**Sidewalk delivery robot: product brief**

**Who and why**
- We run a local delivery service and build our own field equipment. Couriers lose their time on short shop-to-door trips.
- We need a wheeled robot that drives on pavements, carries an order and hands it over by itself. Our own staff will repair it.

**Volume**
- 60 a year.

**Cargo**
- 15 kg payload and at least 45 litres, with room for a box of 350 x 300 x 250 mm.
- The cargo space opens by itself within 6 s, and presses a hand with no more than 100 N anywhere round the opening.
- Locked, it resists a 200 N lift at its edge. Open, it survives a 100 N shove.
- The robot drives only when it is shut and locked.

**Driving**
- 6 km/h; turns on the spot; climbs a 15 % slope and a 50 mm lip.
- Holds itself on that slope without power.
- Runs 5 hours, and is back at work within 2 minutes of running empty.
- Sees people and obstacles all round. Anyone can stop it.

**Size and mass**
- At most 700 mm wide, 850 mm long and 850 mm high when shut, to pass shop doors and leave people room.
- At most 60 kg empty.
- 80 mm ground clearance, even at its lowest on a bump.

**Environment**
- Outdoors all year, -10 to 40 °C, with sun, rain and splashes: IP54.

**Service**
- With an empty battery, staff can still open the cargo space and roll the robot away by hand.
- Any electronic unit is exchanged in 30 minutes.

**Making**
- We have a general workshop for machining, sheet metal, welding, plastics, printing and electronics assembly. Local suppliers cast, mould, forge, extrude, cut gears, and coat; catalogue parts come from distributors.

# The design

**What the pavement asks of each wheel**

The mass budget is 46 kg empty, but a first sum of the pieces points nearer 52 kg. I size for 52 + 15 = 67 kg, which is 657 N, or 164 N a wheel. The load sits 67 mm ahead of the middle, so a front wheel carries about 176 N.

A 15 % slope pulls back with 97 N, or 3.7 N m a wheel at 150 mm radius. A 50 mm lip asks up to 176 N x 112 mm = 20 N m of a front wheel. The turn on the spot is the lasting load.

**Four fixed wheels that scrub round**

Two driven wheels with castors fail at the lip. A 125 mm castor under 164 N needs a push of about 800 N, while two driven wheels grip with about 260 N. Three 300 mm wheels in line need 900 mm, and we have 850. Steered wheels sweep too much: at 30 degrees of lock a tyre needs about 180 mm across. Inside the 700 mm width that leaves 30 mm beside the chassis, where suspension plate and arm take 58.

So four fixed 300 x 54 mm tyres are all driven, and the robot steers by the speed difference between its sides. Track is 490 mm, wheelbase 440. With friction of 0.8, the turn asks at most 164 x 0.8 x 220/245 x 0.15 = 18 N m a wheel.

**A geared motor inside each hub**

A direct-drive motor would need about ten times the torque of a 69 x 20 mm motor, so roughly 160 x 40 mm of active ring in every wheel. I use the small outer-rotor motor and stepped planets: 53/27 x 72/12 = 11.78:1. Rated torque is 1.7 x 11.78 = 20 N m, about 19 after losses; peak is 45. At 6 km/h the wheel turns at 106 rpm and the rotor at about 1,250.

The planet carrier's reaction, 49 N m at peak, passes through a 10.2 mm relief in the axle: 235 MPa in shear. That calls for hardened and tempered 42CrMo4, turned and hobbed, which yields at about 430 MPa in shear; fatigue at the relief's corners has yet to be worked out. The outer 6900 bearing sees about 290 N in a turn, of which 225 N comes from the tyre's side force; its static rating is above 1 kN.

A spring-applied brake of 1 N m on each rotor holds 12 N m at the wheel. Hub shells and covers are turned from 6061. Wheels are sand cast in A356, because 240 a year justify a pattern and a solid blank would mostly become chips; the bead seats are then turned to the 203 x 30.5 rim standard.

**Arms that reach outward**

Each wheel hangs on a 180 mm milled 6061 arm. The pivots lie 54 mm from the middle, so one 12 mm plate a side carries two arms and two shock absorbers. The wheel rises 38 mm and drops 8. A 65 N/mm spring at a 58 mm lever gives about 8 N/mm at the wheel, so the payload takes 6 mm at the front. At full bump the tyre still clears the wheel arch by 12 mm.

The front arms lead. A step's backward push therefore works against the spring's compression, with a lever of 70 mm against 166 mm for the upward push. The compact plates cost a harsher front end; how hard a lip taken at 6 km/h strikes the arms must be worked out before release.

**A drawer for energy, a drawer for power**

Charging in place cannot meet two minutes, so the battery slides out at the front on acetal rails, behind one key lock. It holds 80 cells, ten in series and eight in parallel: 80 x 3.6 V x 3 Ah = 864 Wh at 36 V. The mean draw is 173 W.

Drivers, converters, fuses and contactor stand on a tray that slides out at the rear. Around both is a folded 5052 pan, 280 mm wide and 3 mm thick, closed by a screwed deck and stiffened by end frames. Laser cutting and bending suit 60 a year and need no special tools.

**Formed shells with a bin that lifts out**

Injection moulds for shells 700 mm long make no sense at 60 a year, and laminating takes too much handwork. Tub, rim, bin and both lid skins are vacuum formed in ASA, which stands sunlight. This asks for draft, 1.5 to 5 degrees on the main walls, and round corners. The rim's front screws stand in slots, because it grows by almost 3 mm over 50 K between its fixings.

The cargo space measures 423 x 369 mm at the floor and is 300 mm deep from the rim's top, about 52 litres. A fixed liner would bury the electronics; this one comes out after two screws.

**A lid that moves back before it tips**

The lid's skirt overlaps the rim. On a single pin at the rear deck (300 behind the middle, 690 high), its rear edge would be inside the body wall at 30 degrees. Two four-bar hinges with links of 106 and 75 mm lift it clear and open it to 70 degrees.

One upright actuator pushes a guided bar and two links. Between 20 and 33.5 degrees the lid's centre rises 62 mm while the actuator moves 17, so an estimated 3.8 kg asks about 140 N. Spring and damper add some 45 N; the actuator gives 200 N. Its 134 mm stroke takes 4.5 s at 30 mm/s.

The rod only rests on its nut. If the closing lid meets a hand, the nut runs on and only the lid's weight and a light spring press. A 300 N clutch slips when someone shoves the open lid toward shut. A bolt catches the striker under the front edge, and an inductive switch must see the striker before the robot may drive.

**Eyes and wires**

Seven cameras and a stereo camera look out of the black band; a radar looks ahead through the tub's front wall. Each motor lead, 7 mm thick, leaves through an 8.5 mm bore in the axle to a plug on the chassis wall. Five leads rise through one sealed grommet to the body. Motors, gear sets, brakes, dampers, actuator, bearings, seals, connectors, computer and sensors are bought. Either of two stop buttons, one on the rear wall and one on the front wall, cuts the drives and the lid, and lets the brakes close.

**Building and reaching it again**

The chassis comes first, then suspension plates, arms with finished hubs, and the power tray. The deck closes it. Plinth, tub and base plate follow; the band is bonded on, and six body bolts clamp the equipped frames and everything under them. Rim, bin, hinges and lid go on last, and the battery slides in. Service runs the other way: battery by key, power tray by four screws, most upper electronics through the bin's opening, a wheel by six screws.

**Check against the brief**

- Payload 15 kg: carried in the sizing; to be tested. Volume 52 litres against 45, and the box of 350 x 300 x 250 mm fits: met.
- Opening in 6 s: about 4.7 s with the bolt's stroke, but not shown yet. The force margin is thin, 140 + 45 = 185 N of 200 on an estimated mass, and snow on the lid could use it up. A lid of 3.3 kg would ask about 122 + 45 = 167 N; what snow adds has to be calculated.
- Hand force 100 N: missed near the hinges, where I estimate 112 N; about 25 N at the front edge. The lid must come down to 3.3 kg, and its spring in proportion: 112 x 3.3/3.8 = 97 N. That is close for an estimate, so the force has to be measured, and whether the lid still closes the seal has to be tested. As the lid opens beyond about 30 degrees, its rear closes on the rim, pushed by the actuator; the force on a hand there is still to be found, with the lid stop described below.
- 200 N lift when locked: to be tested. 100 N shove when open: missed, because the empty robot tips backward. At the raised lid's edge, 1.3 m up, the shove makes 130 N m, and the lid's 37 N, then 0.29 m behind the middle, add 11, against 510 N x 0.22 m = 112. Sideways it is 130 against 510 x 0.245 = 125. A longer wheelbase alone would have to be 2 x 141/510 = 0.55 m, too long with its tyres. So a stop, removable for lifting out the bin, must hold the lid at 40 degrees, its edge 1.15 m up, and the wheels must stand further apart: a wheelbase of 520 mm gives 510 x 0.26 = 133 N m against 115 + 5, and a track of 570 keeps the turn at 18 N m a wheel. The shove, and loading under the lower lid, have to be tested. Toward shut, the clutch should slip at about 110 N from 70 degrees, and sooner from 40.
- Driving only when shut and locked: met by the lid switch and the bolt's position switch.
- 6 km/h: met by calculation, even as the pack runs low. With a winding of 0.2 V s the motors generate 0.2 x 131 rad/s = 26 V, below the 30 V of ten nearly empty cells; 0.25 V s would make 33 V. The price is a quarter more current: 8.5 A rated, and a peak of 20 A, which the plugs' 16 A poles carry for 3 s at most. Turn on the spot: 18 N m against 19 rated, but uneven ground loads one diagonal more, and a driver gives peak current for only 3 s; to be tested.
- Slope: met, 3.7 N m a wheel against 19 to climb (rolling drag adds little) and 12 to hold. Lip: within peak torque; grip to be tested.
- Five hours: 864/173 = 5.0 with a new, warm pack and no reserve; missed at -10 °C or with an aged pack. The pack must hold more, and gets heavier; how much, a cold run with aged cells has to show. The turn on the spot leaves room for about 3 kg: 18 x 70/67 = 18.8 N m against 19.
- Two-minute return: needs a charged spare pack; to be timed.
- All-round view: to be tested. Stop by anyone: met, with a button on the rear wall and one on the front wall, both 540 mm up. With the rear one alone, someone in front would have to walk round. The front one sits 137 mm beside the middle, to keep out of the radar's view.
- Size: 612 mm wide over the hub caps, 749 long with the rear stop button (763 over the wheels at full bump), 728 high, against 700, 850 and 850: met. With the wheels further apart it is 692 wide and 820 long (843 at full bump), still within the limits. Mass: 46 kg budgeted, 52 estimated, both under 60; to be weighed.
- Ground clearance: met, 95 mm against 80, under the battery handle at full bump.
- IP54 and temperature range: to be tested.
- Empty battery: the cargo opens by a pull knob above the battery, reached by drawing the pack. Rolling needs 24 V from outside at the rear socket to lift the brakes, so this is only partly met. The robot must carry a small 24 V reserve battery for them; its size and place have to be worked out.
- Exchange in 30 minutes: to be timed. The lid lock's screws stand behind the rim's collar, so the rim must come off first. The positioning antenna is bonded into the lid, so a spare lid must be kept ready.
- 60 a year: the processes suit it; not costed.

The model below doesn't yet have the wider wheel spacing, the lid stop, the lighter lid, the larger pack and the reserve battery. All five hold up its release.

design.py (build123d, millimetres) builds the pieces and their assembly, and ends with product, the parts list, where each made piece names the folder of its shop programs. Its other words: bodies: what moves as one, the first standing still; joins: how the copies of a body hold; joints: a tree, each at 0 in the pose drawn; stops: copies that meet at the end of a range; loops: pins that close a linkage; couples: gears, screws, belts and cables; followers: pushed along until they touch; rolls: how it runs on the floor; springs: their two ends; cables: drawn only; order: each copy with the way it comes from, and how far; show: about six seconds of the product at work; along: threaded on before the wire is fixed; carries: the load of its use; yearly: how many are made in a year; spec: the ratings, loads, sizes and flows of such a product; drives: what moves each axis; tools: tool points with their payload; tolerances: datums, sizes and fits that matter, by piece. Part 1 of 5:

FILE: design.py
"""Four-wheeled sidewalk delivery robot: a formed cargo case on an aluminium chassis with four sprung hub-motor wheels.

x runs along the axles, the front is -y, z is up. Chassis, body and lid pieces share the robot's origin (the lid as shut);
pieces that repeat are built round their own axis.
"""
import cmath
import functools
import math

from build123d import *


# ---------------------------------------------------------------- general
SHEET, BEND = 3, 4                  # structural sheet and its inside bend radius
THIN, THIN_BEND = 2, 2              # battery case, compartment and cargo support
WALL = 3                            # formed shells and band
PCB, PCB_HOLE = 1.6, 3.2
PILOT = {2.9: 2.2, 3.5: 2.7}        # pilot holes of screws for plastics
CLEAR = {3: 3.4, 4: 4.5, 5: 5.5, 6: 6.6, 8: 8.4, 12: 13}    # clearance holes
PITCH = {3: 0.5, 4: 0.7, 5: 0.8, 6: 1, 8: 1.25, 12: 1.75}
CLINCH = {3: (4.2, 6.3, 1.5), 4: (5.4, 7.9, 2), 5: (6.4, 8.7, 2), 6: (8.7, 11, 4)}   # hole, body, height
STANDOFF_D, STANDOFF_L, WASHER_T = 4.2, 10, 0.8
SINK_D = 9                          # countersink for ISO 10642 M4
EDGE_BREAK = 0.3                    # on cut edges that a hand meets; small pieces are tumbled instead
CORNERS = [(1, -1), (-1, -1), (1, 1), (-1, 1)]
CORNER_NAMES = ["front left", "front right", "rear left", "rear right"]
SIDES = (1, -1)

# ---------------------------------------------------------------- wheels
TRACK, WHEELBASE, TYRE_D, TYRE_W = 490, 440, 300, 54
AXLE_Z = TYRE_D / 2
KNOBS, KNOB_H, TYRE_WALL = 40, 5, 4
BEAD_D, FLANGE_D, RIM_W, BED_W = 203, 219, 38, 30.5        # ETRTO straight-sided rim 203 x 30.5, with flanges 8 high
FLANGE_R, BED_R, WELL_R, WELL_SLOPE = 2, 1.5, 2, 30        # every edge that tyre or tube touches is round
WELL_D, WELL_W, RIM_IN_D, RIM_EDGE_D = 196, 10, 187, 193
SPOKE_PAIRS, SPOKE_W, SPOKE_T, SPOKE_GAP, SPOKE_SPREAD = 6, 6, 10, 15, 26
WHEEL_RING_D, WHEEL_PCD, WHEEL_SCREWS = 116, 106, 6
WHEEL_BORE = 95                                            # passes the coated drum, and centres on a bare seat at the flange
VALVE_HOLE, VALVE_ANGLE = 8.3, 30                          # Schrader valve

# Hub motor. z is measured outward from the wheel's middle plane
HUB_D, HUB_SEAT_D, RING_SEAT_D, HUB_BORE = 94, 82, 81, 80    # the ring gear's knurl passes the O-ring's land without touching it
SHELL_Z = (-37, 46)
HUB_FLANGE_T, COVER_T, SPIGOT_L, COVER_PCD, COVER_SCREWS = 6, 4, 5, 88, 6
O_RING, O_GROOVE_D, O_GROOVE_W, O_GROOVE_AT = (79, 1.5), 79.6, 2, 1.5
INNER_BOSS_D, OUTER_BOSS_D, OUTER_BOSS_Z, CAP_D, CAP_T, CAP_SEAT_D = 48, 60, 57, 40, 4, 18
B6002, B6900, B6801, LIP_SEAL = (15, 32, 9), (10, 22, 6), (12, 21, 5), (15, 26, 4)
SEAL_Z, INNER_BEARING_Z, ROTOR_BEARING_Z, OUTER_BEARING_Z = -45, -41, 16, 48
AXLE_STEPS = [(15, -81), (18, -32), (22, -21), (16, -14), (14, 13), (12, 16), (10, 47.8)]   # diameter, from z; the shell has 0.2 of end play
AXLE_END, AXLE_BORE, AXLE_BORE_L, AXLE_SLOT, AXLE_SLOT_W, LEAD_D = 54, 8.5, 57, (-31, -13), 7.5, 7
CLAMP_FLAT, BRAKE_FLAT, STATOR_FLAT = 6, 8, 7               # from the axis
SPLINE_MODULE, SPLINE_TEETH, SPLINE_RELIEF = 0.4, 28, (10.2, 6, 1.5)      # holds the planet carrier; the relief's diameter, floor width and corner radius
BRAKE_D, BRAKE_Z, DISC_Z, COUNTER_Z, DISC_BORE, NOTCH_W, NOTCH_Z = 66, (-31, -21), (-20.8, -18.8), (-18.6, -17), 46, 8, -18.2
STATOR_D, STATOR_Z, CORE_Z, SLOTS, POLES, AIR_GAP = 69, (-14, 14), (-10, 10), 18, 20, 0.5
CUP_D, CUP_BORE, CUP_Z, CUP_HUB_D, CUP_HUB_Z, CUP_LIP_D = 79, 75, (-20.6, 15, 17.5), 28, 30, 18.5
# Stepped planets: the sun drives their large wheels, and their pinions drive the ring
SUN_MODULE, SUN_TEETH, PLANET_TEETH, PLANET_Z = 0.6, 27, 53, (31, 37)
RING_MODULE, PINION_TEETH, RING_TEETH, RING_Z = 0.8, 12, 72, (21, 30)
CARRIER_D, CARRIER_Z, CHEEK_Z, SHIELD_T, SHIELD_GAP = 60, (38, 41), (18.6, 20.6), 0.3, 0.35
GEAR_RATIO = PLANET_TEETH / SUN_TEETH * RING_TEETH / PINION_TEETH

# ---------------------------------------------------------------- suspension
ARM_L, ARM_DROP, ARM_X = 180, 23, 198                      # pivot to axle, degrees below level, outer face
ARM_T, ARM_H, BOSS_D, BOSS_L, HEAD_L, HEAD_H, HEAD_T = 16, 36, 44, 44, 20, 42, 32
EAR, EAR_R, ARM_FILLET = (145, 58), 12, 7
CLAMP_GAP, CLAMP_T, CLAMP_PITCH, CLAMP_DEPTH = 0.5, 12, (28, 16), 15
PIVOT_D, PIVOT_END_X, PIVOT_TAP = 16, 200, 18
COLLAR_D, COLLAR_T, STUD_D, STUD_L, STUD_THREAD, NUT_ROOM = 28, 5, 12, 22.5, 17.5, 28      # the pivot's foot
BUSH_D, BUSH_L, BUSH_FLANGE = 20, 15, (27, 1.8)
SHOCK_L, SHOCK_X, BUMP, DROOP = 125, 174, 12, 3
EYE_BORE, EYE_D, EYE_W, EYE_SLEEVE_L = 12, 18, 15.6, 16
SPRING_D, SPRING_WIRE, SPRING_COILS, SPRING_AT, SPRING_L, SPRING_FREE = 34, 5, 4, 40, 60, 64      # 65 N/mm
RETAINER_SEAT, DAMPER_ROD = 13, 8
BUMPER_D, BUMPER_SQUEEZE = 20, 4                           # cushions the last third of the stroke
PIVOT_Y = WHEELBASE / 2 - ARM_L * math.cos(math.radians(ARM_DROP))
PIVOT_Z = AXLE_Z + ARM_L * math.sin(math.radians(ARM_DROP))
ALONG_ARM = cmath.rect(1, -math.radians(ARM_DROP))         # points of a side view are y + iz
LOWER_EYE = complex(PIVOT_Y, PIVOT_Z) + complex(*EAR) * ALONG_ARM
UPPER_EYE = LOWER_EYE - SHOCK_L * ALONG_ARM
SIDE_PLATE_T, SIDE_PLATE_L, SIDE_PLATE_Z = 12, 246, (192, 278)
SIDE_PLATE_SCREWS = [(-108, 206), (0, 206), (108, 206), (-66, 256), (0, 256), (66, 256)]

# ---------------------------------------------------------------- chassis
CHASSIS_W, CHASSIS_L, FLOOR_Z, PAN_TOP, PAN_LIP_X = 280, 570, 163, 280, 108
FLOOR_TOP = FLOOR_Z + SHEET
FRAME_T, FRAME_PLAY, MOUTH_W, MOUTH_Z, FRAME_SCREW_Z = 12, 0.6, 252, (175, 265), (190, 250)
GASKET_T, GASKET_SQUEEZE, GASKET_STOP_D = 5, 1.5, 7        # soft foam under the rear plate
DRAWER_SEAL = (8, 4.5)                                     # hollow profile under the front plate: 30 N squeeze it by 1
PLATE_Y = CHASSIS_L / 2 + GASKET_T - GASKET_SQUEEZE        # inner face of the end plates
PLATE_Z = (163, 274)
GRIP, GRIP_Z, GRIP_SLOPE, HAND_SLOT = (130, 65), 162, 25, (96, 26, 37)      # the pack's handle, bent back under the pan; its slot's size and place
FRONT_SCREWS = [(s * x, z) for s in SIDES for x, z in ((118, 210), (118, 239), (53, 195), (53, 249))]
REAR_SCREWS = [(s * 131.5, z) for s in SIDES for z in (203, 237)]
DECK_T, DECK_W, DECK_L, DECK_END_R = 3, 304, 590, 1200
DECK_TOP = PAN_TOP + DECK_T
BOLT_X, BOLT_Y = 120, (-235, -40, 250)                     # body bolts
BODY_BOLTS = [(s * BOLT_X, y) for y in BOLT_Y for s in SIDES]
DECK_SCREWS = [(sx * BOLT_X, sy * 150) for sx, sy in CORNERS]
TRUNK, TRUNK_HOLE = (0, 172), 20
PLINTH_INSET, PLINTH_W, SLEEVE_D, DRAIN = 3, 12, 14, (10, 3)
SOCKET_Y, SOCKET_Z, SOCKET_D = 145, 196, 16                # M16 motor sockets
RAIL_X, RAIL_Y, RAIL_PITCH, RAIL_SIZE = 92, (-156, 150), 170, (20, 230, 10)      # under the battery and the power tray
RAIL_TOP = FLOOR_TOP + RAIL_SIZE[2]

# ---------------------------------------------------------------- power tray: it slides out with the rear plate
TRAY_W, TRAY_TOP, TRAY_LIP_Z, TONGUE_X, TONGUE = 240, RAIL_TOP + SHEET, 216, 80, (30, 9)
TRAY_SCREWS = [(s * 80, 202) for s in SIDES]
DRIVER_SIZE, DRIVER_HOLES, DRIVER_WINDOW = (76, 100), (68, 92), (50, 76)
DRIVERS = [(sx * 68, 162 + sy * 54) for sx, sy in CORNERS]
DRIVER_PLUGS = {"supply": (-16, 42), "phases": (30, 16), "sensors": (14, -43), "bus in": (-31.5, -30), "bus out": (-17, -43)}
BOARD_Z, PLUG_H = RAIL_TOP + STANDOFF_L, 7
# Units on the tray: middle, size and the distance between their two screws
FUSES, CONTACTOR, BUSBAR = ((-84, 22), (68, 52, 28), 44), ((85, 22), (58, 42, 48), 40), ((0, 22), (76, 30, 22), 56)
CONVERTER_24, CONVERTER_12, TERMINALS = ((0, 106), (52, 74, 28), 38), ((0, 230), (52, 74, 28), 38), ((0, 167), (56, 24, 16), 30)
RESISTOR, RELAY, DIODES = ((-84, -14), (50, 16, 22), 36), ((85, -12), (44, 20, 28), 30), ((0, 53), (44, 22, 20), 30)
UNIT_SCREWS = [(x + s * pitch / 2, y) for (x, y), _, pitch in (FUSES, CONTACTOR, BUSBAR, CONVERTER_24, CONVERTER_12, TERMINALS, RESISTOR, RELAY, DIODES) for s in SIDES]
SWITCH_AT, SWITCH_D, SWITCH_L = (0, 243), 22, 42           # 22 mm key switch in the rear plate
BREATHER_AT, BREATHER_D = (60, 240), 32                    # M32 breather and burst vent beside it
RESCUE_AT = (-60, 243)                                     # M16 socket for 24 V from outside, on its other side

# ---------------------------------------------------------------- battery drawer
CASE_W, CASE_Z, CASE_BACK, CASE_PLAY, CASE_EAR_X = 211, (RAIL_TOP, 264), -40, 1, 125
HOOD_X, HOOD_TOP, HOOD_Y, HOOD_FOOT_X = CASE_W / 2 + CASE_PLAY, CASE_Z[1] + CASE_PLAY, (-228, -28), 131
HOOD_SCREWS, HOOD_WINDOW, HOOD_SIDE_WINDOW = [(sx * 121, y) for sx in SIDES for y in (-212, -60)], (170, 140), (140, 56)
FLARE, SIDE_FLARE_L, TOP_FLARE_L = 26, 40, 18              # three flaps make a funnel as wide as the end frame's mouth
CELL_D, CELL_L, CELL_SHOULDER, CELL_PITCH, SERIES, PARALLEL, CELLS_Y = 18.4, 65, 63.8, 20, 10, 8, -171    # 18650 cells
CELLS_Z = (sum(CASE_Z) - CELL_L) / 2
HOLDER_L, HOLDER_T, HOLDER_HOLE, BUS_T, FILM_T, PAD_T = 186, 8, 18.5, 0.3, 0.5, 10
PILLARS, PILLAR_FOOT = [(sx * 70, sy * 87) for sx, sy in CORNERS], (7.1, 14)      # both holders are bolted to four M4 standoffs in the tray
HOLDER_Z = (CASE_Z[0] + PILLAR_FOOT[1], CASE_Z[1] - PILLAR_FOOT[1] - HOLDER_T)
BMS_Y, BMS_SIZE, PACK_FUSE = -56, (130, 22, 30), ((86, 212), (56, 20, 20), 40)
FUSE_SCREWS = [(PACK_FUSE[0][0], PACK_FUSE[0][1] + s * PACK_FUSE[2] / 2) for s in SIDES]
PLUG_Z, PLUG_WINDOW, PLUG_PITCH = 222, (36, 16), 56
LID_LIP_SCREWS = [(s * 75, 249) for s in SIDES]
LOCK_Z, LOCK_D, LOCK_FLATS, LOCK_L = 250, 19, 16, 18.4     # cam lock, 19 with flats of 16
CAM_L, CAM_W, CAM_T, CAM_SQUARE = 23, 22, 3, 7
CAM_RISE, CAM_RAMP = 2, 16                                 # the cam's leading side draws the drawer in by so much, at so many degrees

# ---------------------------------------------------------------- body
BODY_W, BODY_L, END_R, CORNER_R = 590, 712, 720, 70
END_Y = BODY_L / 2 - END_R                                  # centre of the rear end's arc
CORNER_X = BODY_W / 2 - CORNER_R
CORNER_Y = END_Y + math.sqrt((END_R - CORNER_R) ** 2 - CORNER_X ** 2)
KEEL_Z, ARCH_Z, BAND_Z, RIM_Z, RIM_TOP = 308, 350, 592, 661, 682
TUB_DRAFT, CHIN_INSET, CHIN_ANGLE, KEEL_X, KEEL_ANGLE, TUB_EDGE_R = 1.5, 64, 52, 162, 60, 15
STOP_Z, STOP_D, STOP_TURN = 540, 22.5, 11                   # 22 mm stop buttons: one amid the rear wall, one so many degrees round the front wall, beside the radar
SOUND_AT, SOUND_HOLE, SOUND_RING = (-230, 0), 6, 20         # sound and air pass under the wheel arch
BAND_INSET, BAND_LAP, BAND_TOP, BAND_SEAM_Y = 3.4, 15, 674, 234
BAND_GLUE, BAND_SEAL = 0.6, (5, 4.5)                        # room in the tub's routed rebate; hollow profile between band and rim
BEZEL_Y, BEZEL_END, BEZEL_TOP = 228, 12, 609
LAMP_X, LAMP_Z, LAMP_WINDOW, LAMP_BOX, LAMP_PITCH, LENS_SEAT = 128, 638, (85, 23), (100, 30, 14), 91, 1.3
CAMERA_Z, CAMERA_ANGLE, CAMERA_HOLE, MOUNT_L, MOUNT_FLANGE, CAMERA_PITCH = 636, 52, 36, 18, (46, 36), 36
PEG_RISE, PEG_D, PEG_L, PEG_HOLE, PEG_LUG = 29, 4, 10, 4.2, 10      # a dowel keeps a camera level, behind the rim's skirt
STEREO_Z, STEREO_BASE, STEREO_HOLE = 620, 60, 16
RIM_OUT, RIM_R, RIM_DRAFT = 4, 14, 3
CARGO, CARGO_Y, CARGO_R, CARGO_EDGE_R = (483, 429), -67, 56, 6
CARGO_DEPTH, CARGO_DRAFT, CARGO_FLOOR_R = 300, 3, 30
CARGO_FLOOR = RIM_TOP - CARGO_DEPTH
# The seam in the well, level with the skirt's edge, is the edge of a bin. It lifts out of the rim's collar and uncovers the electronics
COLLAR_Z, BIN_WALL, BIN_DRAFT, BIN_GAP, BIN_TAPE = 647, 2.7, 5, 2, (10, 3)
BIN_SCREWS = [(s * 80, CARGO_Y) for s in SIDES]
REAR_DECK_Z, REAR_DECK_W, REAR_DECK_INSET, STEP_DRAFT, STEP_R = 670, 352, 24, 25, (8, 3)
BAR_W, BAR_Y = 240, 175
VENT_X, VENT_Y, VENT = 148, 163, (34, 7)
LINK_SLOT_Y, LINK_SLOT_W, STRIKER_Y, STRIKER_SLOT = (183, 306), 24, -315, (10, 42)
RIM_SCREWS, RIM_SLOT_W, RIM_SLOT_Y = [(s * 97, -318) for s in SIDES], 5, (-320, -296)      # slots let the rim grow in the sun

# Frame and electronics inside the body
TUB_BUSH_D, TUB_BUSH_L, TUB_BUSH_FLANGE, TUB_BUSH_SQUEEZE = 20, 2.2, (32, 6), 1.5      # rubber bushes locate the tub, and clamp a floor of 2.2 to 3.3
BASE_Z, BASE_SIZE = KEEL_Z + WALL + TUB_BUSH_FLANGE[1] - TUB_BUSH_SQUEEZE, (296, 530)
BASE_WINDOWS = [(-135, 166), (58, 170), (214, 30)]          # middle and length
FOOT_Z = BASE_Z + SHEET
FRONT_WEB_Y, FRONT_FOOT_Y, FRONT_KNEE_Z, FRONT_W, FRONT_SHELF_Y = -296, (-218, -260), 365, (270, 224), -333
REAR_WEB_Y, REAR_W, REAR_FOOT_Y, REAR_SHELF_Y, REAR_RIB = 226, 300, 265, 318, 36
WAY_X, WAY_Z, WAY = 80, 622, (70, 30)                       # cable ways in the rear frame
SUPPORT_X, SUPPORT_Y, SUPPORT_FOOT_X, FOAM_T = 100, (-190, 110), 135, 10
SUPPORT_TOP, SUPPORT_WINDOW, BIN_POST_D = CARGO_FLOOR - BIN_WALL - FOAM_T, (130, 110), 7.1
FLOOR_FOAM, WALL_FOAM, WALL_FOAM_Z = (360, 310), (280, 130), 482
BODY_BOARD_AT, BODY_BOARD_SIZE, BODY_BOARD_HOLES = (-80, 520), (100, 130), (92, 122)
BODY_PLUGS = {"supply": (28, -57), "drive bus": (-2, -57), "control": (-21, -57), "computer": (43, -26), "actuator": (43, 6), "bolt": (43, 36), "stop": (-43, -30),
              "lid switch": (-43, 17), "lamp 1": (30, 57), "lamp 2": (-30, 57), "lamp 3": (10, 57), "lamp 4": (-10, 57)}
LAMP_PADS = (30, 0)
# Units on the frames: x and z of the middle, size, and the distance between their two screws
COMPUTER, MODEM, SPEAKER = ((82, 545), (100, 87, 46), 80), ((82, 420), (84, 60, 22), 64), ((-85, 400), (66, 66, 30), 46)
STEREO, RADAR, BOLT_CASE = ((0, STEREO_Z), (92, 26, 30), 50), ((0, 500), (72, 60, 16), 50), ((38, 655.5), (60, 25, 32), 36)
BOLT_D, BOLT_STROKE, BOLT_NOSE = 8, 12, (4, 3.5)
LID_SWITCH = ((-18.5, 643), (30, 14, 28), 18)               # sees the striker's tip only within 3 of home, where the bolt is sure to enter
RELEASE, RELEASE_D = (60, -170), 10                         # the bolt's pull knob hangs over the battery, behind its key lock

# ---------------------------------------------------------------- lid
LID_OPEN, LID_MOST = 33.5, 70
LID_OUT, LID_Z, LID_TOP, LID_EDGE_R, LID_DRAFT = 8, 670, 728, 13, 3
CROWN_DROP = (20, 16, 21)                                   # the top falls so far to the flanks, the ends and the corners of its box
LINING_Z, LINING_LIP_Z, LINING_LIP_R, LINING_R, POCKET_Z, LINING_PLAY = 690, 683, 3, 7, 704, 0.8
PANEL, PANEL_Y, PANEL_Z = (440, 370), -62, 700
POCKET_X, POCKET_W, POCKET_Y, POCKET_INSET, LUG_POCKET, LUG_POCKET_Y = 157, 62, 150, 21, (46, 104), 188
SEAL_INSET, LID_SEAL = 4, (14, 11)                          # hollow sponge profile: 20 N a metre squeeze it by 3, which the lid's weight and spring give
POSTS, POST_D = [(sx * 231, sy * 248) for sx, sy in CORNERS], 18
BACKING_T, BACKING, BACKING_Y, BEAD_W, BEAD_SQUEEZE = 5, (356, 72), 208, 8, 0.3
LEAD_HOLE_Y, ANTENNA_Y = 282, 50
COUPLER_Y, COUPLER_D = 300, 8                               # the antenna's lead is plugged in at the rear end of the links' slot
HINGE_X, HINGE_T, HINGE_PIN, HINGE_R, LINK_PLAY, LINK_BUSH = 150, 4, 6, 6.5, 0.1, 8
LONG_FOOT, LONG_HEAD, SHORT_FOOT, SHORT_HEAD = 294 + 683j, 188 + 678j, 307 + 693j, 232 + 692j
HINGE_FOOT, BASE_SCREW_X, BASE_SCREW_Y, LEAF_SCREW_X, LEAF_SCREW_Y = 28, 131, (260, 294), 166, (190, 230)
BASE_SCREWS = [(s * BASE_SCREW_X, y) for s in SIDES for y in BASE_SCREW_Y]
LEAF_SCREWS = [(s * LEAF_SCREW_X, y) for s in SIDES for y in LEAF_SCREW_Y]
LUG_PIN, LUG_W, LUG_FOOT, LUG_PITCH, DRIVE_LINK = 170 + 692j, 8, 8, 36, 100
STRIKER_W, STRIKER_TIP, STRIKER_FOOT, BOLT_PLAY = 28, 643, 24, 2
STRIKER_SCREWS = [(14, STRIKER_Y + s * 7) for s in SIDES]

# The lid's drive. A guided bar takes the links' side thrust, and the actuator is pinned at both ends. It only pushes: its rod rests on its nut, and stays behind
# over the whole stroke when the closing lid meets a hand, so that no more than the lid's weight and a light spring bear down. An oil damper lets the lid sink, not fall.
# The rail's flange is screwed to the hinges' shelf, so that a shove on the open lid doesn't pass through the frame's web
PUSH_Y, PUSH_W, PUSH_T, PUSH_HEAD, PUSH_STEP = 248, 30, 10, 14, 16      # the head is milled to the lug's width, down to the step
ROD_EYE, BLOCK_DROPS, POST_DROP = 34 - 6j, (130, 250), 107              # from the links' pin
SLIDE_RAIL, SLIDE_BLOCK, SLIDE_H, SLIDE_PITCH, BLOCK_HOLES, BLOCK_TAP = (12, 8), (27, 34.7), 13, 25, (20, 15), 3.5      # MGN12C guide
SLIDE_Z, COUNTERBORE, RAIL_SINK = (360, 655), (6, 3), 4.5
SLIDE_HOLES = range(SLIDE_Z[0] + 10, SLIDE_Z[1], SLIDE_PITCH)
SLIDE_SCREWS = [SLIDE_HOLES[k] for k in (0, 2, 5, 6, 7, 9, 10, 11)]
CHANNEL_X, CHEEK_X, CHANNEL_WEB_X, CHANNEL_BACK = PUSH_T - LUG_W / 2 + SLIDE_H, -47, -20, 296
CHANNEL_Z, CHEEK_TOP, WINDOW_Z, WINDOW_Y, TAB_X = 328, 355, 620, 292, 46
CHANNEL_SCREWS, TAB_SCREWS = [(-11, z) for z in range(345, 601, 85)], [(38, y) for y in (247, 267, 287)]
ACTUATOR_Y, ACTUATOR_D, ACTUATOR_Z, ROD_D = PUSH_Y + ROD_EYE.real, 33, (331, 598), 16
FOOT_PIN_Z, FOOT_PIN_D, PIN_SPACER_D, FOOT_SPACER_L, SPACER_PLAY = 339, 8, 12, 28, 0.25
LID_DAMPER_X, LID_DAMPER_D, LID_DAMPER_ROD, LID_DAMPER_EYE = -14, 15, 6, (14, 9)
CLOSER_D, CLOSER_WIRE, CLOSER_COILS, CLOSER_FREE, CLOSER_X = 16, 1.2, 58, 90, -31      # 8 N shut, 21 N open
POST_L, POST_THREAD = 40, (6, 11)                           # ISO 7379 shoulder screw for the upper ends of damper and spring


def lid_point(p, angle):
    """Where the four-bar hinges carry the point p of the shut lid when it is open by angle."""
    turn = cmath.rect(1, -math.radians(angle))
    span = SHORT_FOOT - (SHORT_HEAD - LONG_HEAD) * turn - LONG_FOOT
    long, short = abs(LONG_HEAD - LONG_FOOT), abs(SHORT_HEAD - SHORT_FOOT)
    swing = math.acos((long ** 2 + abs(span) ** 2 - short ** 2) / (2 * long * abs(span)))
    return LONG_FOOT + cmath.rect(long, cmath.phase(span) + HINGE_BRANCH * swing) + (p - LONG_HEAD) * turn


def rod_top(angle):
    """Height of the drive links' lower pin at that lid angle."""
    pin = lid_point(LUG_PIN, angle)
    return pin.imag - math.sqrt(DRIVE_LINK ** 2 - (pin.real - PUSH_Y) ** 2)


def arm_lift(stroke):
    """Degrees by which an arm rises when its shock absorber is pressed in by stroke."""
    a, b = math.hypot(*EAR), abs(UPPER_EYE - complex(PIVOT_Y, PIVOT_Z))
    spread = lambda length: math.degrees(math.acos((a * a + b * b - length * length) / (2 * a * b)))
    return spread(SHOCK_L) - spread(SHOCK_L - stroke)


def shock_swing(stroke):
    """Degrees by which the shock absorber turns on its upper eye meanwhile."""
    pivot = complex(PIVOT_Y, PIVOT_Z)
    eye = pivot + (LOWER_EYE - pivot) * cmath.rect(1, math.radians(arm_lift(stroke)))
    return math.degrees(cmath.phase((eye - UPPER_EYE) / ALONG_ARM))


HINGE_BRANCH = math.copysign(1, ((LONG_HEAD - LONG_FOOT) / (SHORT_FOOT - SHORT_HEAD + LONG_HEAD - LONG_FOOT)).imag)
ROD_Z, ROD_LOW, ROD_HIGH = rod_top(LID_OPEN), rod_top(0), rod_top(LID_MOST)

# ================================================================ drawing aids
X, Y, Z = Vector(1, 0, 0), Vector(0, 1, 0), Vector(0, 0, 1)
UP = (Align.CENTER, Align.CENTER, Align.MIN)
DOWN = (Align.CENTER, Align.CENTER, Align.MAX)
CUT = Mode.SUBTRACT
FRONT_VIEW = Plane.XZ                # (x, z); its normal is -y
SIDE_VIEW = Plane.YZ                 # (y, z); its normal is +x


def tan(degrees):
    return math.tan(math.radians(degrees))


def at(point, z_dir=Z, x_dir=None):
    """A place at point, with its z along z_dir."""
    return Plane(origin=point, z_dir=z_dir, x_dir=x_dir or (Y if abs(Vector(z_dir).X) > 0.9 else X)).location


def ring_of(diameter, count, start=0):
    return [(diameter / 2 * math.cos(a), diameter / 2 * math.sin(a)) for a in (math.radians(start + 360 * k / count) for k in range(count))]


def pattern(middle, pitch):
    return [(middle[0] + sx * pitch[0] / 2, middle[1] + sy * pitch[1] / 2) for sx, sy in CORNERS]


def pair(unit):
    """The two screws of a bought unit."""
    (a, b), _, pitch = unit
    return [(a + s * pitch / 2, b) for s in SIDES]


def turned(points):
    """A solid of revolution about z from (diameter, z) corners."""
    with BuildPart(mode=Mode.PRIVATE) as part:
        with BuildSketch(Plane.XZ):
            with BuildLine():
                Polyline([(d / 2, z) for d, z in points], close=True)
            make_face()
        revolve(axis=Axis.Z)
    return part.part


def tube(outer, inner, z0, z1):
    return turned([(inner, z0), (outer, z0), (outer, z1), (inner, z1)])


def block(xs, ys, zs):
    return Solid.make_box(*(abs(b - a) for a, b in (xs, ys, zs)), Plane((min(xs), min(ys), min(zs))))


def bores(points, way, diameter, depth):
    """Flat-ended holes that start at the points and run along way."""
    return [Solid.make_cylinder(diameter / 2, depth, Plane(origin=p, z_dir=way)) for p in points]


def blind(points, way, diameter, depth, core=None, core_depth=None):
    """Holes with a drill's point; a thread is drawn to depth, and its core hole runs on."""
    core, core_depth = core or diameter, core_depth or depth
    step = [(diameter, depth), (core, depth)] if core < diameter else []
    hole = turned([(0, 0), (diameter, 0), *step, (core, core_depth), (0, core_depth + core / 2 / tan(59))])
    return [at(p, way) * hole for p in points]


def folded(plane, points, span, t=SHEET, r=BEND):
    """Bent sheet: its mid-line runs through points in plane, and it reaches over span along the plane's normal."""
    with BuildLine(mode=Mode.PRIVATE) as line:
        FilletPolyline(*points, radius=r + t / 2)
    skins = [line.wire().offset_2d(t / 2, side=side, closed=False) for side in (Side.LEFT, Side.RIGHT)]
    tips = [[min((w @ 0, w @ 1), key=lambda q: (q - Vector(p)).length) for w in skins] for p in (points[0], points[-1])]
    section = Face(Wire([*skins[0].edges(), *skins[1].edges(), *(Edge.make_line(*two) for two in tips)]))
    return Solid.extrude(plane.offset(span[0]) * section, plane.z_dir * (span[1] - span[0]))


def outlined(points, radius=0):
    """A face through the points, its corners rounded."""
    with BuildSketch(mode=Mode.PRIVATE) as s:
        with BuildLine():
            Polyline(points, close=True)
        make_face()
        if radius:
            fillet(s.vertices(), radius)
    return s.sketch


def plan(inset=0, width=BODY_W, length=BODY_L, end_r=END_R, corner_r=CORNER_R):
    """The outline seen from above: straight flanks, bowed ends and round corners."""
    with BuildSketch(mode=Mode.PRIVATE) as s:
        Rectangle(width - 2 * inset, 2 * length)
        for sy in SIDES:
            with Locations((0, sy * (length / 2 - end_r))):
                Circle(end_r - inset, mode=Mode.INTERSECT)
        fillet(s.vertices(), max(corner_r - inset, 6))
    return s.sketch


def rounded(width, length, radius, x=0, y=0):
    with BuildSketch(mode=Mode.PRIVATE) as s:
        with Locations((x, y)):
            RectangleRounded(width, length, radius)
    return s.sketch


def drafted(outline, z0, z1, draft):
    """The outline at z0, drawn to z1 with walls that lean in by draft."""
    face = (Pos(0, 0, z0) * outline).face()
    with BuildPart(mode=Mode.PRIVATE) as part:
        extrude(face, abs(z1 - z0), dir=Z * math.copysign(1, z1 - z0))
    walls = [f for f in part.faces() if abs(f.normal_at().Z) < 0.01]
    return part.solid().draft(walls, Plane(origin=(0, 0, z0), z_dir=Z * math.copysign(1, z1 - z0)), draft)


def level(shape, z):
    """The edges that lie at the height z."""
    return [e for e in shape.edges() if all(abs((e @ t).Z - z) < 0.01 for t in (0, 0.5, 1))]


def creases(shape):
    """The edges at which two faces meet at an angle."""
    owners = {}
    for face in shape.faces():
        for edge in face.edges():
            owners.setdefault(edge, []).append(face)
    return [e for e, fs in owners.items() if len(fs) == 2 and fs[0].normal_at(e @ 0.5).get_angle(fs[1].normal_at(e @ 0.5)) > 5]


# ================================================================ body shells
@functools.cache
def tub_form(wall=0, over=0):
    """The tub as a solid, wall inside its skin, and over higher than its edge."""
    floor, top = KEEL_Z + wall, BAND_Z + over
    with BuildPart(mode=Mode.PRIVATE) as part:
        add(drafted(plan(wall - over * tan(TUB_DRAFT)), top, floor, TUB_DRAFT))
        chin = END_R - CHIN_INSET - wall / math.sin(math.radians(CHIN_ANGLE))
        for sy in SIDES:
            with Locations((0, sy * END_Y, KEEL_Z)):
                Cone(chin, chin + 400 / tan(CHIN_ANGLE), 400, align=UP, rotation=(0, 0, -90 * sy), mode=Mode.INTERSECT)
        with BuildSketch(Plane.XZ) as arch:
            foot = KEEL_X - wall / math.sin(math.radians(KEEL_ANGLE))
            Polygon((foot, KEEL_Z), (BODY_W, KEEL_Z), (BODY_W, ARCH_Z + wall), (foot + (ARCH_Z + wall - KEEL_Z) / tan(KEEL_ANGLE), ARCH_Z + wall), align=None)
            fillet(arch.vertices().group_by(Axis.Y)[-1].sort_by(Axis.X)[0], TUB_EDGE_R - WALL + wall)
            mirror(about=Plane.YZ)
        extrude(amount=BODY_L, both=True, mode=CUT)
        fillet([e for e in creases(part.part) if e.center().Z < BAND_Z - 1], TUB_EDGE_R - wall)
    return part.part


STOP_Y = BODY_L / 2 - (BAND_Z - STOP_Z) * tan(TUB_DRAFT)
STOP_WAY = Vector(0, 1, -tan(TUB_DRAFT)).normalized()
SOUND_HOLES = [(SOUND_AT[0] + x, SOUND_AT[1] + y, ARCH_Z) for x, y in [(0, 0), *ring_of(SOUND_RING, 6)]]


def make_tub():
    with BuildPart() as part:
        add(tub_form())
        add(tub_form(WALL, 1), mode=CUT)
        extrude(Pos(0, 0, BAND_Z) * plan(BAND_INSET - BAND_GLUE), -BAND_LAP, mode=CUT)
        add(bores([(x, y, KEEL_Z) for x, y in BODY_BOLTS], Z, TUB_BUSH_D, 2 * WALL), mode=CUT)
        add(bores([(*RELEASE, KEEL_Z)], Z, RELEASE_D, 2 * WALL), mode=CUT)
        add(bores([(*TRUNK, KEEL_Z)], Z, TRUNK_HOLE + 5, 2 * WALL), mode=CUT)
        add([place * hole for place in STOPS for hole in bores([(0, 0, 0)], -Z, STOP_D, 2 * WALL)], mode=CUT)
        add(bores(SOUND_HOLES, Z, SOUND_HOLE, 2 * WALL), mode=CUT)
    return part.part


def rear_deck(grow):
    """The sunk deck for the hinges. It opens into the well on both sides of a bar."""
    with BuildSketch(mode=Mode.PRIVATE) as s:
        add(plan(REAR_DECK_INSET - grow))
        Rectangle(REAR_DECK_W + 2 * grow, BODY_L, align=(Align.CENTER, Align.MIN), mode=Mode.INTERSECT)
        Rectangle(BAR_W - 2 * grow, 2 * (BAR_Y - grow), mode=CUT)
        fillet([v for v in s.vertices() if abs(v.Y - BAR_Y) < 5], 10 - grow)
        fillet([v for v in s.vertices() if v.Y > BAR_Y + 5 and abs(v.X) > 1], 14 + grow)
    return s.sketch


def well_outline(grow):
    return rounded(CARGO[0] + 2 * grow, CARGO[1] + 2 * grow, CARGO_R + grow, y=CARGO_Y)


@functools.cache
def rim_form(wall=0, over=0):
    """A block whose top is the rim, wall under its show face; the skirt and the well's collar run on by over."""
    top, foot = RIM_TOP - wall, RIM_Z - over
    slant = wall * tan(45 - RIM_DRAFT / 2) + wall * tan(RIM_DRAFT)
    with BuildPart(mode=Mode.PRIVATE) as part:
        add(drafted(plan(slant - RIM_OUT - over * tan(RIM_DRAFT)), foot, top, RIM_DRAFT))
        fillet(level(part, top), RIM_R - wall)
        add(drafted(rear_deck(wall * tan(45 - STEP_DRAFT / 2)), top, REAR_DECK_Z - wall, STEP_DRAFT), mode=CUT)
        fillet([e for e in creases(part.part) if abs(e.center().Z - REAR_DECK_Z + wall) < 0.01], STEP_R[1] + wall)
        fillet([e for e in creases(part.part) if abs(e.center().Z - top) < 0.01], STEP_R[0] - wall)
        add(block((-BODY_W / 2 - 30, BODY_W / 2 + 30), (-BODY_L / 2 - 30, BODY_L / 2 + 30), (COLLAR_Z - over, foot)))
        add(drafted(well_outline(wall * tan(45 - CARGO_DRAFT / 2)), top, COLLAR_Z - over, CARGO_DRAFT), mode=CUT)
        fillet([e for e in creases(part.part) if e.center().Z > RIM_Z + 1], CARGO_EDGE_R - wall)
    return part.part


def rim_cutouts():
    """What the router cuts through the rim, seen from above."""
    with BuildSketch(mode=Mode.PRIVATE) as s:
        with Locations((0, sum(LINK_SLOT_Y) / 2)):
            SlotOverall(LINK_SLOT_Y[1] - LINK_SLOT_Y[0], LINK_SLOT_W, rotation=90)
        with Locations((0, STRIKER_Y)):
            SlotOverall(STRIKER_SLOT[1], STRIKER_SLOT[0], rotation=90)
        with Locations([(sx * VENT_X, VENT_Y) for sx in SIDES]):
            SlotOverall(*VENT)
    return s.sketch


def make_rim():
    """The rim, with the collar that lines the top of the well."""
    with BuildPart() as part:
        add(rim_form())
        add(rim_form(WALL), mode=CUT)
        extrude(Pos(0, 0, RIM_TOP) * rim_cutouts(), -20, mode=CUT)
        add(bores([(x, y, RIM_TOP) for x, y in BASE_SCREWS], -Z, CLEAR[6], 20), mode=CUT)
        with BuildSketch(Plane.XY.offset(RIM_TOP)):
            with Locations([(x, sum(RIM_SLOT_Y) / 2) for x, _ in RIM_SCREWS]):
                SlotCenterToCenter(RIM_SLOT_Y[1] - RIM_SLOT_Y[0], RIM_SLOT_W, rotation=90)
        extrude(amount=-WALL, mode=CUT)
    return part.part


BIN_INSET = (RIM_TOP - RIM_Z) * tan(CARGO_DRAFT) + BIN_GAP      # of its outer edge, from the well's outline


def bin_form(wall=0, over=0):
    """The room in the bin, grown by wall, and over higher than its edge."""
    room = drafted(well_outline(wall - BIN_WALL - BIN_INSET + over * tan(BIN_DRAFT)), RIM_Z + over, CARGO_FLOOR - wall, BIN_DRAFT)
    return room.fillet(CARGO_FLOOR_R + wall, level(room, CARGO_FLOOR - wall))


def make_cargo_bin():
    with BuildPart() as part:
        add(bin_form(BIN_WALL))
        add(bin_form(0, 1), mode=CUT)
        add(bores([(x, y, CARGO_FLOOR) for x, y in BIN_SCREWS], -Z, CLEAR[4], BIN_WALL), mode=CUT)
    return part.part


# ================================================================ black band
BAND_IN = BAND_INSET + WALL


def front_place(x, z):
    """On the front band's inner face, z outward."""
    out = Vector(x, -math.sqrt(END_R ** 2 - x ** 2), 0) / END_R
    return at(Vector(0, -END_Y, z) + out * (END_R - BAND_IN), out, Z.cross(out))


def corner_camera_place(sx):
    """On the front band's outer face, z outward."""
    out = Vector(sx * math.cos(math.radians(CAMERA_ANGLE)), -math.sin(math.radians(CAMERA_ANGLE)), 0)
    return at(Vector(sx * CORNER_X, -CORNER_Y, CAMERA_Z) + out * (CORNER_R - BAND_INSET), out, Z)


MIDDLE_CAMERA = at((0, BAND_INSET - BODY_L / 2, CAMERA_Z), -Y, Z)
STEREO_WINDOWS = [front_place(sx * STEREO_BASE / 2, STEREO_Z) for sx in SIDES]


def wrap(inset, y_end, z0, z1):
    """A strip that wraps the front end and both its corners."""
    with BuildPart(mode=Mode.PRIVATE) as part:
        with BuildSketch(Plane.XY.offset(z0)):
            add(plan(inset))
            add(plan(inset + WALL), mode=CUT)
            with Locations((0, -y_end)):
                Rectangle(2 * BODY_W, BODY_L, align=(Align.CENTER, Align.MIN), mode=CUT)
        extrude(amount=z1 - z0)
    return part.part


def camera_holes(place):
    return [place * hole for x, d in ((0, CAMERA_HOLE), (PEG_RISE, PEG_HOLE)) for hole in bores([(x, 0, 1)], -Z, d, 11)]


def end_band():
    with BuildPart(mode=Mode.PRIVATE) as part:
        add(wrap(BAND_INSET, BAND_SEAM_Y, BAND_Z - BAND_LAP, BAND_TOP))
        for sx in SIDES:
            extrude(front_place(sx * LAMP_X, LAMP_Z) * rounded(*LAMP_WINDOW, 2), 2 * WALL, both=True, mode=CUT)
            add(camera_holes(corner_camera_place(sx)), mode=CUT)
    return part.part


def make_front_band():
    with BuildPart() as part:
        add(end_band())
        with Locations(STEREO_WINDOWS):
            Cylinder(STEREO_HOLE / 2, 20, mode=CUT)
    return part.part


def make_rear_band():
    with BuildPart() as part:
        add(end_band())
        add(camera_holes(MIDDLE_CAMERA), mode=CUT)
    return part.part


def make_bezel():
    """The raised ledge round each end of the band, with an upright at each of its ends."""
    with BuildPart() as part:
        add(wrap(BAND_INSET - WALL, BEZEL_Y, BAND_Z + 0.5, RIM_Z + 2))
        add(block((-BODY_W, BODY_W), (-BODY_L, -BEZEL_Y - BEZEL_END), (BEZEL_TOP, RIM_TOP)), mode=CUT)
    return part.part


def make_side_window():
    with BuildPart() as part:
        extrude(rounded(2 * BAND_SEAM_Y - 0.6, BAND_TOP - BAND_Z + BAND_LAP, 1), WALL)
    return part.part


def make_stereo_window():
    with BuildPart() as part:
        Cylinder(STEREO_HOLE / 2 - 0.2, WALL, align=UP)
    return part.part


def make_lamp_housing():
    width, height, depth = LAMP_BOX
    with BuildPart() as part:
        extrude(rounded(width, height, 3), -depth)
        with Locations((0, 0, BAND_IN - END_R)):
            Cylinder(END_R - BAND_IN - 0.1, 2 * height, rotation=(90, 0, 0), mode=Mode.INTERSECT)
        extrude(rounded(*LAMP_WINDOW, 2), -LENS_SEAT - 0.1, mode=CUT)
        extrude(rounded(LAMP_WINDOW[0] - 5, LAMP_WINDOW[1] - 4, 2), -depth, mode=CUT)
        add(bores([(sx * LAMP_PITCH / 2, 0, -depth) for sx in SIDES], Z, PILOT[2.9], 9), mode=CUT)
    return part.part


def make_lamp_lens():
    with BuildPart() as part:
        extrude(rounded(LAMP_WINDOW[0] - 0.6, LAMP_WINDOW[1] - 0.6, 2), WALL)
    return part.part


def bare_board(size, holes):
    with BuildPart() as part:
        with BuildSketch():
            RectangleRounded(*size, 3)
            with Locations(holes):
                Circle(PCB_HOLE / 2, mode=CUT)
        extrude(amount=PCB)
    return part.part


LAMP_HOLES = [(sx * LAMP_PITCH / 2, 0) for sx in SIDES]


def make_lamp_board():
    return bare_board(LAMP_BOX[:2], LAMP_HOLES)


def make_driver_board():
    return bare_board(DRIVER_SIZE, pattern((0, 0), DRIVER_HOLES))


def make_body_board():
    return bare_board(BODY_BOARD_SIZE, pattern((0, 0), BODY_BOARD_HOLES))


MOUNT_BACK = -MOUNT_L
LENS_RING, LENS_RING_SEAT = (14, 1.5), (16.4, 2)            # O-ring round the lens barrel
LEAD_IN_L, LEAD_IN_ANGLE, LEAD_IN_R = 2, 18, 0.3            # the seat's mouth is wider than the free ring (ISO 3601-2)
LENS_LOCK_D = 16                                            # the lens's lock ring fills the lead-in, and keeps the O-ring on its land
LENS_RING_Z = MOUNT_BACK + LEAD_IN_L


def lens_ring_seat():
    """The O-ring's room in a camera mount, with its lead-in."""
    d, width = LENS_RING_SEAT
    return turned([(0, MOUNT_BACK), (d + 2 * LEAD_IN_L * tan(LEAD_IN_ANGLE), MOUNT_BACK), (d, LENS_RING_Z), (d, LENS_RING_Z + width), (0, LENS_RING_Z + width)])


def camera_mount(radius):
    """Its flange seats on the band's inner face of that radius, and a dowel in its lug sets the camera level."""
    with BuildPart() as part:
        extrude(rounded(*MOUNT_FLANGE, 8), MOUNT_BACK)
        extrude(rounded(PEG_RISE + PEG_LUG, PEG_LUG, PEG_D, x=PEG_RISE / 2), -PEG_L)
        with Locations((0, 0, -WALL - radius)):
            Cylinder(radius - 0.1, 4 * PEG_RISE, rotation=(0, 90, 0), mode=Mode.INTERSECT)
        Cylinder(CAMERA_HOLE / 2 - 0.2, PEG_L, align=DOWN)
        add(bores([(PEG_RISE, 0, 0)], -Z, PEG_D + 0.1, PEG_L), mode=CUT)
        add(turned([(0, MOUNT_BACK), (15, MOUNT_BACK), (15, -5), (28, 0), (0, 0)]), mode=CUT)    # a hood for the M12 lens
        add(lens_ring_seat(), mode=CUT)
        fillet(part.faces().filter_by(GeomType.CONE).sort_by(Axis.Z)[0].edges().filter_by(GeomType.CIRCLE), LEAD_IN_R)
        add(bores([(sx * CAMERA_PITCH / 2, 0, MOUNT_BACK) for sx in SIDES], Z, PILOT[2.9], 9), mode=CUT)
    return part.part


def make_corner_camera_mount():
    return camera_mount(CORNER_R - BAND_IN)


def make_camera_mount():
    return camera_mount(END_R - BAND_IN)


# ================================================================ body frame
def make_plinth():
    """The black spacer frame between deck and tub, drawn upside down. A groove drains the body to the rear."""
    outline = lambda inset: plan(inset, DECK_W, DECK_L, DECK_END_R, 16)
    with BuildSketch() as opening:
        Rectangle(DECK_W - 2 * (PLINTH_INSET + PLINTH_W), 2 * BOLT_Y[-1] - 2 * SLEEVE_D + 6, align=Align.CENTER)
        Rectangle(2 * (BOLT_X - SLEEVE_D), DECK_L - 2 * (PLINTH_INSET + PLINTH_W) - 8)
        for y, reach in zip(BOLT_Y, (-20, 0, 20)):
            with Locations([(sx * (BOLT_X + SLEEVE_D), y + reach) for sx in SIDES]):
                Rectangle(4 * SLEEVE_D, 2 * (SLEEVE_D + abs(reach)), mode=CUT)
        fillet(opening.vertices(), 8)
    with BuildPart() as part:
        with BuildSketch():
            add(outline(PLINTH_INSET))
            add(opening.sketch, mode=CUT)
            with Locations(BODY_BOLTS):
                Circle(SLEEVE_D / 2 + 1, mode=CUT)
        extrude(amount=KEEL_Z - DECK_TOP)
        add(block((-DRAIN[0] / 2, DRAIN[0] / 2), (0, DECK_L), (KEEL_Z - DECK_TOP - DRAIN[1], KEEL_Z)), mode=CUT)
    return part.part


def make_body_sleeve():
    """Carries the bolt's force through plinth and tub."""
    with BuildPart() as part:
        add(tube(SLEEVE_D, CLEAR[6], 0, BASE_Z - DECK_TOP))
        chamfer(part.edges().filter_by(GeomType.CIRCLE).group_by(SortBy.RADIUS)[-1], 0.5)
    return part.part


def make_base_plate():
    with BuildPart() as part:
        with BuildSketch():
            RectangleRounded(*BASE_SIZE, 20)
            for y, length in BASE_WINDOWS:
                add(rounded(2 * SUPPORT_X, length, 12, y=y), mode=CUT)
            with Locations(BODY_BOLTS):
                Circle(3.5, mode=CUT)
            with Locations(TRUNK):
                Circle(TRUNK_HOLE / 2 + 4, mode=CUT)
        extrude(amount=SHEET)
    return part.part


SHELF_NOTCH, FRONT_UNITS = 10, (STEREO, RADAR, BOLT_CASE, LID_SWITCH)

def make_front_frame():
    h = SHEET / 2
    foot, top = FRONT_W[0] / 2, FRONT_W[1] / 2
    with BuildPart() as part:
        add(folded(SIDE_VIEW, [(FRONT_FOOT_Y[0], FOOT_Z + h), (FRONT_FOOT_Y[1], FOOT_Z + h), (FRONT_WEB_Y + h, FRONT_KNEE_Z),
                               (FRONT_WEB_Y + h, RIM_TOP - WALL - h), (FRONT_SHELF_Y, RIM_TOP - WALL - h)], (-foot, foot)))
        with BuildSketch(FRONT_VIEW):
            Polygon((foot, 400), (foot, RIM_TOP), (top, RIM_TOP), (top, 560), align=None)
            with Locations((76, 490)):
                RectangleRounded(44, 150, 12)
            mirror(about=Plane.YZ)
            with Locations((0, RIM_TOP)):
                RectangleRounded(2 * SHELF_NOTCH, 30, 3)       # for the striker
            with Locations((0, 420), (0, 565)):
                RectangleRounded(76, 60, 12)
            with Locations([p for unit in FRONT_UNITS for p in pair(unit)]):
                Circle(CLEAR[4] / 2)
        extrude(amount=BODY_L, mode=CUT)
        add(bores([(sx * BOLT_X, BOLT_Y[0], FOOT_Z) for sx in SIDES], Z, 7, SHEET), mode=CUT)
        add(bores([(x, y, RIM_TOP) for x, y in RIM_SCREWS], -Z, CLINCH[4][0], 10), mode=CUT)
    return part.part


REAR_SHELF_Z = REAR_DECK_Z - WALL
BODY_STANDOFFS = pattern(BODY_BOARD_AT, BODY_BOARD_HOLES)
REAR_WINDOWS = [(BODY_BOARD_AT, (70, 100)), ((WAY_X, 482), (70, 80)), *(((sx * WAY_X, 362), (70, 40)) for sx in SIDES)]


def make_rear_frame():
    h, half, zone = SHEET / 2, REAR_W / 2, SHEET + BEND
    with BuildPart() as part:
        add(folded(SIDE_VIEW, [(REAR_FOOT_Y, FOOT_Z + h), (REAR_WEB_Y + h, FOOT_Z + h), (REAR_WEB_Y + h, REAR_SHELF_Z - h), (REAR_SHELF_Y, REAR_SHELF_Z - h)], (-half, half)))
        for sx in SIDES:                                   # reliefs for the ribs
            add(block((sx * (half - zone - 2), sx * half), (REAR_WEB_Y, REAR_SHELF_Y), (FOOT_Z + zone + 1, REAR_SHELF_Z - zone - 1)), mode=CUT)
        add(folded(Plane.XY, [(h - half, REAR_WEB_Y + REAR_RIB), (h - half, REAR_WEB_Y + h), (half - h, REAR_WEB_Y + h), (half - h, REAR_WEB_Y + REAR_RIB)],
                   (FOOT_Z + zone + 4, REAR_SHELF_Z - zone - 4)))
        extrude(plan(BODY_L / 2 - REAR_SHELF_Y), RIM_TOP, mode=Mode.INTERSECT)      # the shelf ends under the flat of the rim's deck
        room = 2 * (CHANNEL_X + SHEET)                     # a window round the bend, for the lid's drive
        extrude(FRONT_VIEW.offset(-REAR_WEB_Y) * rounded(room, 2 * (REAR_DECK_Z - WINDOW_Z), 8, y=REAR_DECK_Z), -zone, mode=CUT)
        extrude(Pos(0, 0, REAR_SHELF_Z) * rounded(room, 2 * (WINDOW_Y - REAR_WEB_Y), 8, y=REAR_WEB_Y), -zone, mode=CUT)
        with BuildSketch(FRONT_VIEW.offset(-REAR_WEB_Y)):
            with Locations([(sx * WAY_X, WAY_Z) for sx in SIDES]):
                SlotOverall(*WAY)
            with Locations([p for unit in (COMPUTER, MODEM, SPEAKER) for p in pair(unit)] + CHANNEL_SCREWS):
                Circle(CLEAR[4] / 2)
            for middle, size in REAR_WINDOWS:
                add(rounded(*size, 12, *middle))
            with Locations(BODY_STANDOFFS):
                Circle(STANDOFF_D / 2)
        extrude(amount=REAR_WEB_Y - BODY_L, mode=CUT)
        add(bores([(sx * BOLT_X, BOLT_Y[-1], FOOT_Z) for sx in SIDES], Z, 7, SHEET), mode=CUT)
        add(bores([(sx * BOLT_X, BOLT_Y[-1], REAR_SHELF_Z) for sx in SIDES], -Z, 11, SHEET), mode=CUT)      # for the bolts and their driver
        add(bores([(x, y, REAR_SHELF_Z) for x, y in BASE_SCREWS], -Z, CLINCH[5][0], SHEET), mode=CUT)
        add(bores([(0, COUPLER_Y, REAR_SHELF_Z)], -Z, COUPLER_D + 0.2, SHEET), mode=CUT)
        with Locations([(x, y, REAR_SHELF_Z) for x, y in TAB_SCREWS]):
            CounterSinkHole(CLEAR[4] / 2, SINK_D / 2, SHEET, counter_sink_angle=90)
    return part.part


def make_cargo_support():
    h = THIN / 2
    half = [(SUPPORT_FOOT_X, FOOT_Z + h), (SUPPORT_X - h, FOOT_Z + h), (SUPPORT_X - h, SUPPORT_TOP - h)]
    with BuildPart() as part:
        add(folded(FRONT_VIEW, half + [(-x, z) for x, z in half[::-1]], (-SUPPORT_Y[1], -SUPPORT_Y[0]), THIN, THIN_BEND))
        add(bores([(sx * BOLT_X, BOLT_Y[1], FOOT_Z) for sx in SIDES], Z, 7, THIN), mode=CUT)
        add(bores([(x, y, SUPPORT_TOP) for x, y in BIN_SCREWS], -Z, BIN_POST_D, THIN), mode=CUT)
        for sy in SIDES:
            extrude(Pos(0, 0, SUPPORT_TOP) * rounded(*SUPPORT_WINDOW, 15, y=sum(SUPPORT_Y) / 2 + sy * (SUPPORT_WINDOW[1] / 2 + 13)), -THIN, mode=CUT)
        add(bores([(-SUPPORT_X, sum(SUPPORT_Y) / 2 + k * 55, (FOOT_Z + SUPPORT_TOP) / 2) for k in range(-2, 3)], X, 24, 2 * SUPPORT_X), mode=CUT)
    return part.part


def pad(size, thickness, holes=()):
    with BuildPart() as part:
        extrude(rounded(*size, 10), thickness)
        if holes:
            add(bores(holes, Z, thickness + 2, thickness), mode=CUT)
    return part.part


def make_floor_insulation():
    return pad(FLOOR_FOAM, FOAM_T, [(x, y - CARGO_Y, 0) for x, y in BIN_SCREWS])


def make_wall_insulation():
    return pad(WALL_FOAM, FOAM_T)


# ================================================================ lid
def crown(xx, yy):
    """Height of the lid's cushioned top, from the squares of x and y."""
    u, v, (flank, end, corner) = xx / (BODY_W / 2 + LID_OUT) ** 2, yy / (BODY_L / 2 + LID_OUT) ** 2, CROWN_DROP
    return LID_TOP - flank * u - end * v + (flank + end - corner) * u * v


def under_crown(wall):
    """The room below the lid's top, wall under its skin."""
    a, b, poles = BODY_W / 2 + 30, BODY_L / 2 + 30, ((-1, 1), (0, -1), (1, 1))      # a parabola's Bezier poles
    top = Face.make_bezier_surface([[(i * a, j * b, crown(ii * a * a, jj * b * b) - wall) for j, jj in poles] for i, ii in poles])
    return Solid.extrude(top, -Z * 120)


@functools.cache
def lid_form(wall=0, over=0):
    """The lid as a solid, wall under its skin; the skirt runs on by over."""
    with BuildPart(mode=Mode.PRIVATE) as part:
        add(drafted(plan(wall - LID_OUT - over * tan(LID_DRAFT)), LID_Z - over, LID_TOP + 5, LID_DRAFT))
        add(under_crown(wall), mode=Mode.INTERSECT)
        fillet([e for e in creases(part.part) if e.center().Z > LID_Z + 1], LID_EDGE_R - wall)
    return part.part


def make_lid_skin():
    with BuildPart() as part:
        add(lid_form())
        add(lid_form(WALL, 1), mode=CUT)
    return part.part


def hinge_pocket(sx, grow):
    with BuildSketch(mode=Mode.PRIVATE) as s:
        add(plan(POCKET_INSET - grow))
        with Locations((sx * POCKET_X, POCKET_Y - grow)):
            Rectangle(POCKET_W + 2 * grow, BODY_L, align=(Align.CENTER, Align.MIN), mode=Mode.INTERSECT)
        fillet(s.vertices(), 10 + grow)
    return s.sketch


@functools.cache
def lining_form(wall=0, over=0):
    """The room under the lid's lining, grown by wall: a tray with a raised panel and three pockets."""
    face, grow = LINING_Z + wall, wall * tan(45 - STEP_DRAFT / 2)
    inset = 2 * WALL - LID_OUT + (LINING_LIP_Z - over - LID_Z) * tan(LID_DRAFT) + LINING_PLAY - wall
    with BuildPart(mode=Mode.PRIVATE) as part:
        add(drafted(plan(inset), LINING_LIP_Z - over, face, LID_DRAFT))
        add(drafted(rounded(PANEL[0] + 2 * grow, PANEL[1] + 2 * grow, 40 + grow, y=PANEL_Y), face, PANEL_Z + wall, STEP_DRAFT))
        add(drafted(rounded(LUG_POCKET[0] + 2 * grow, LUG_POCKET[1] + 2 * grow, 10 + grow, y=LUG_POCKET_Y), face, POCKET_Z + wall, STEP_DRAFT))
        for sx in SIDES:
            add(drafted(hinge_pocket(sx, grow), face, POCKET_Z + wall, STEP_DRAFT))
        rims = part.faces().filter_by(Plane.XY).filter_by_position(Axis.Z, face - 0.1, LID_TOP)
        roots = [e for f in rims for w in f.inner_wires() for e in w.edges()]
        fillet([e for f in rims for e in f.outer_wire().edges() if f.center().Z > face + 1], LINING_R - WALL + wall)
        fillet(part.faces().filter_by(Plane.XY).sort_by(Axis.Z)[1].outer_wire().edges(), LINING_LIP_R + wall)
        fillet([e for e in creases(part.part) if any((e.center() - r.center()).length < 0.01 for r in roots)], LINING_R - wall)
    return part.part


LUG_SCREWS = [(0, LUG_PIN.real + s * LUG_PITCH / 2) for s in SIDES]
LEAD_HOLE_D = 8
LINING_HOLES = [(CLEAR[5], LEAF_SCREWS), (CLEAR[4], LUG_SCREWS + STRIKER_SCREWS + POSTS), (LEAD_HOLE_D, [(0, LEAD_HOLE_Y)])]


def make_lid_lining():
    with BuildPart() as part:
        add(lining_form(WALL))
        add(lining_form(0, 1), mode=CUT)
        for d, points in LINING_HOLES:
            add(bores([(x, y, LINING_LIP_Z) for x, y in points], Z, d, 30), mode=CUT)
    return part.part


def downhill(x, y):
    """The way in which the crown falls there, as long as its slope."""
    return Vector(*(crown((x - dx) ** 2, (y - dy) ** 2) - crown((x + dx) ** 2, (y + dy) ** 2) for dx, dy in ((0.5, 0), (0, 0.5))))


def make_lid_post():
    """Bonded under the crown, its x downhill."""
    x, y = POSTS[0]
    with BuildPart() as part:
        Cylinder(POST_D / 2, LID_TOP - LINING_Z, align=UP)
        split(bisect_by=Plane(origin=(0, 0, crown(x * x, y * y) - 2 * WALL - LINING_Z - 0.2), z_dir=(downhill(x, y).length, 0, 1)), keep=Keep.BOTTOM)
        add(bores([(0, 0, 0)], Z, PILOT[3.5], 13), mode=CUT)
    return part.part


def backing(plates, middle, holes):
    """A tapped plate between the lid's two skins.."""
    with BuildPart() as part:
        with BuildSketch():
            add(plates)
            for d, points in holes:
                with Locations([(x - middle[0], y - middle[1]) for x, y in points]):
                    Circle(d / 2, mode=CUT)
        extrude(amount=BACKING_T)
    return part.part


STRIKER_BACKING_AT = (STRIKER_SCREWS[0][0], STRIKER_Y)
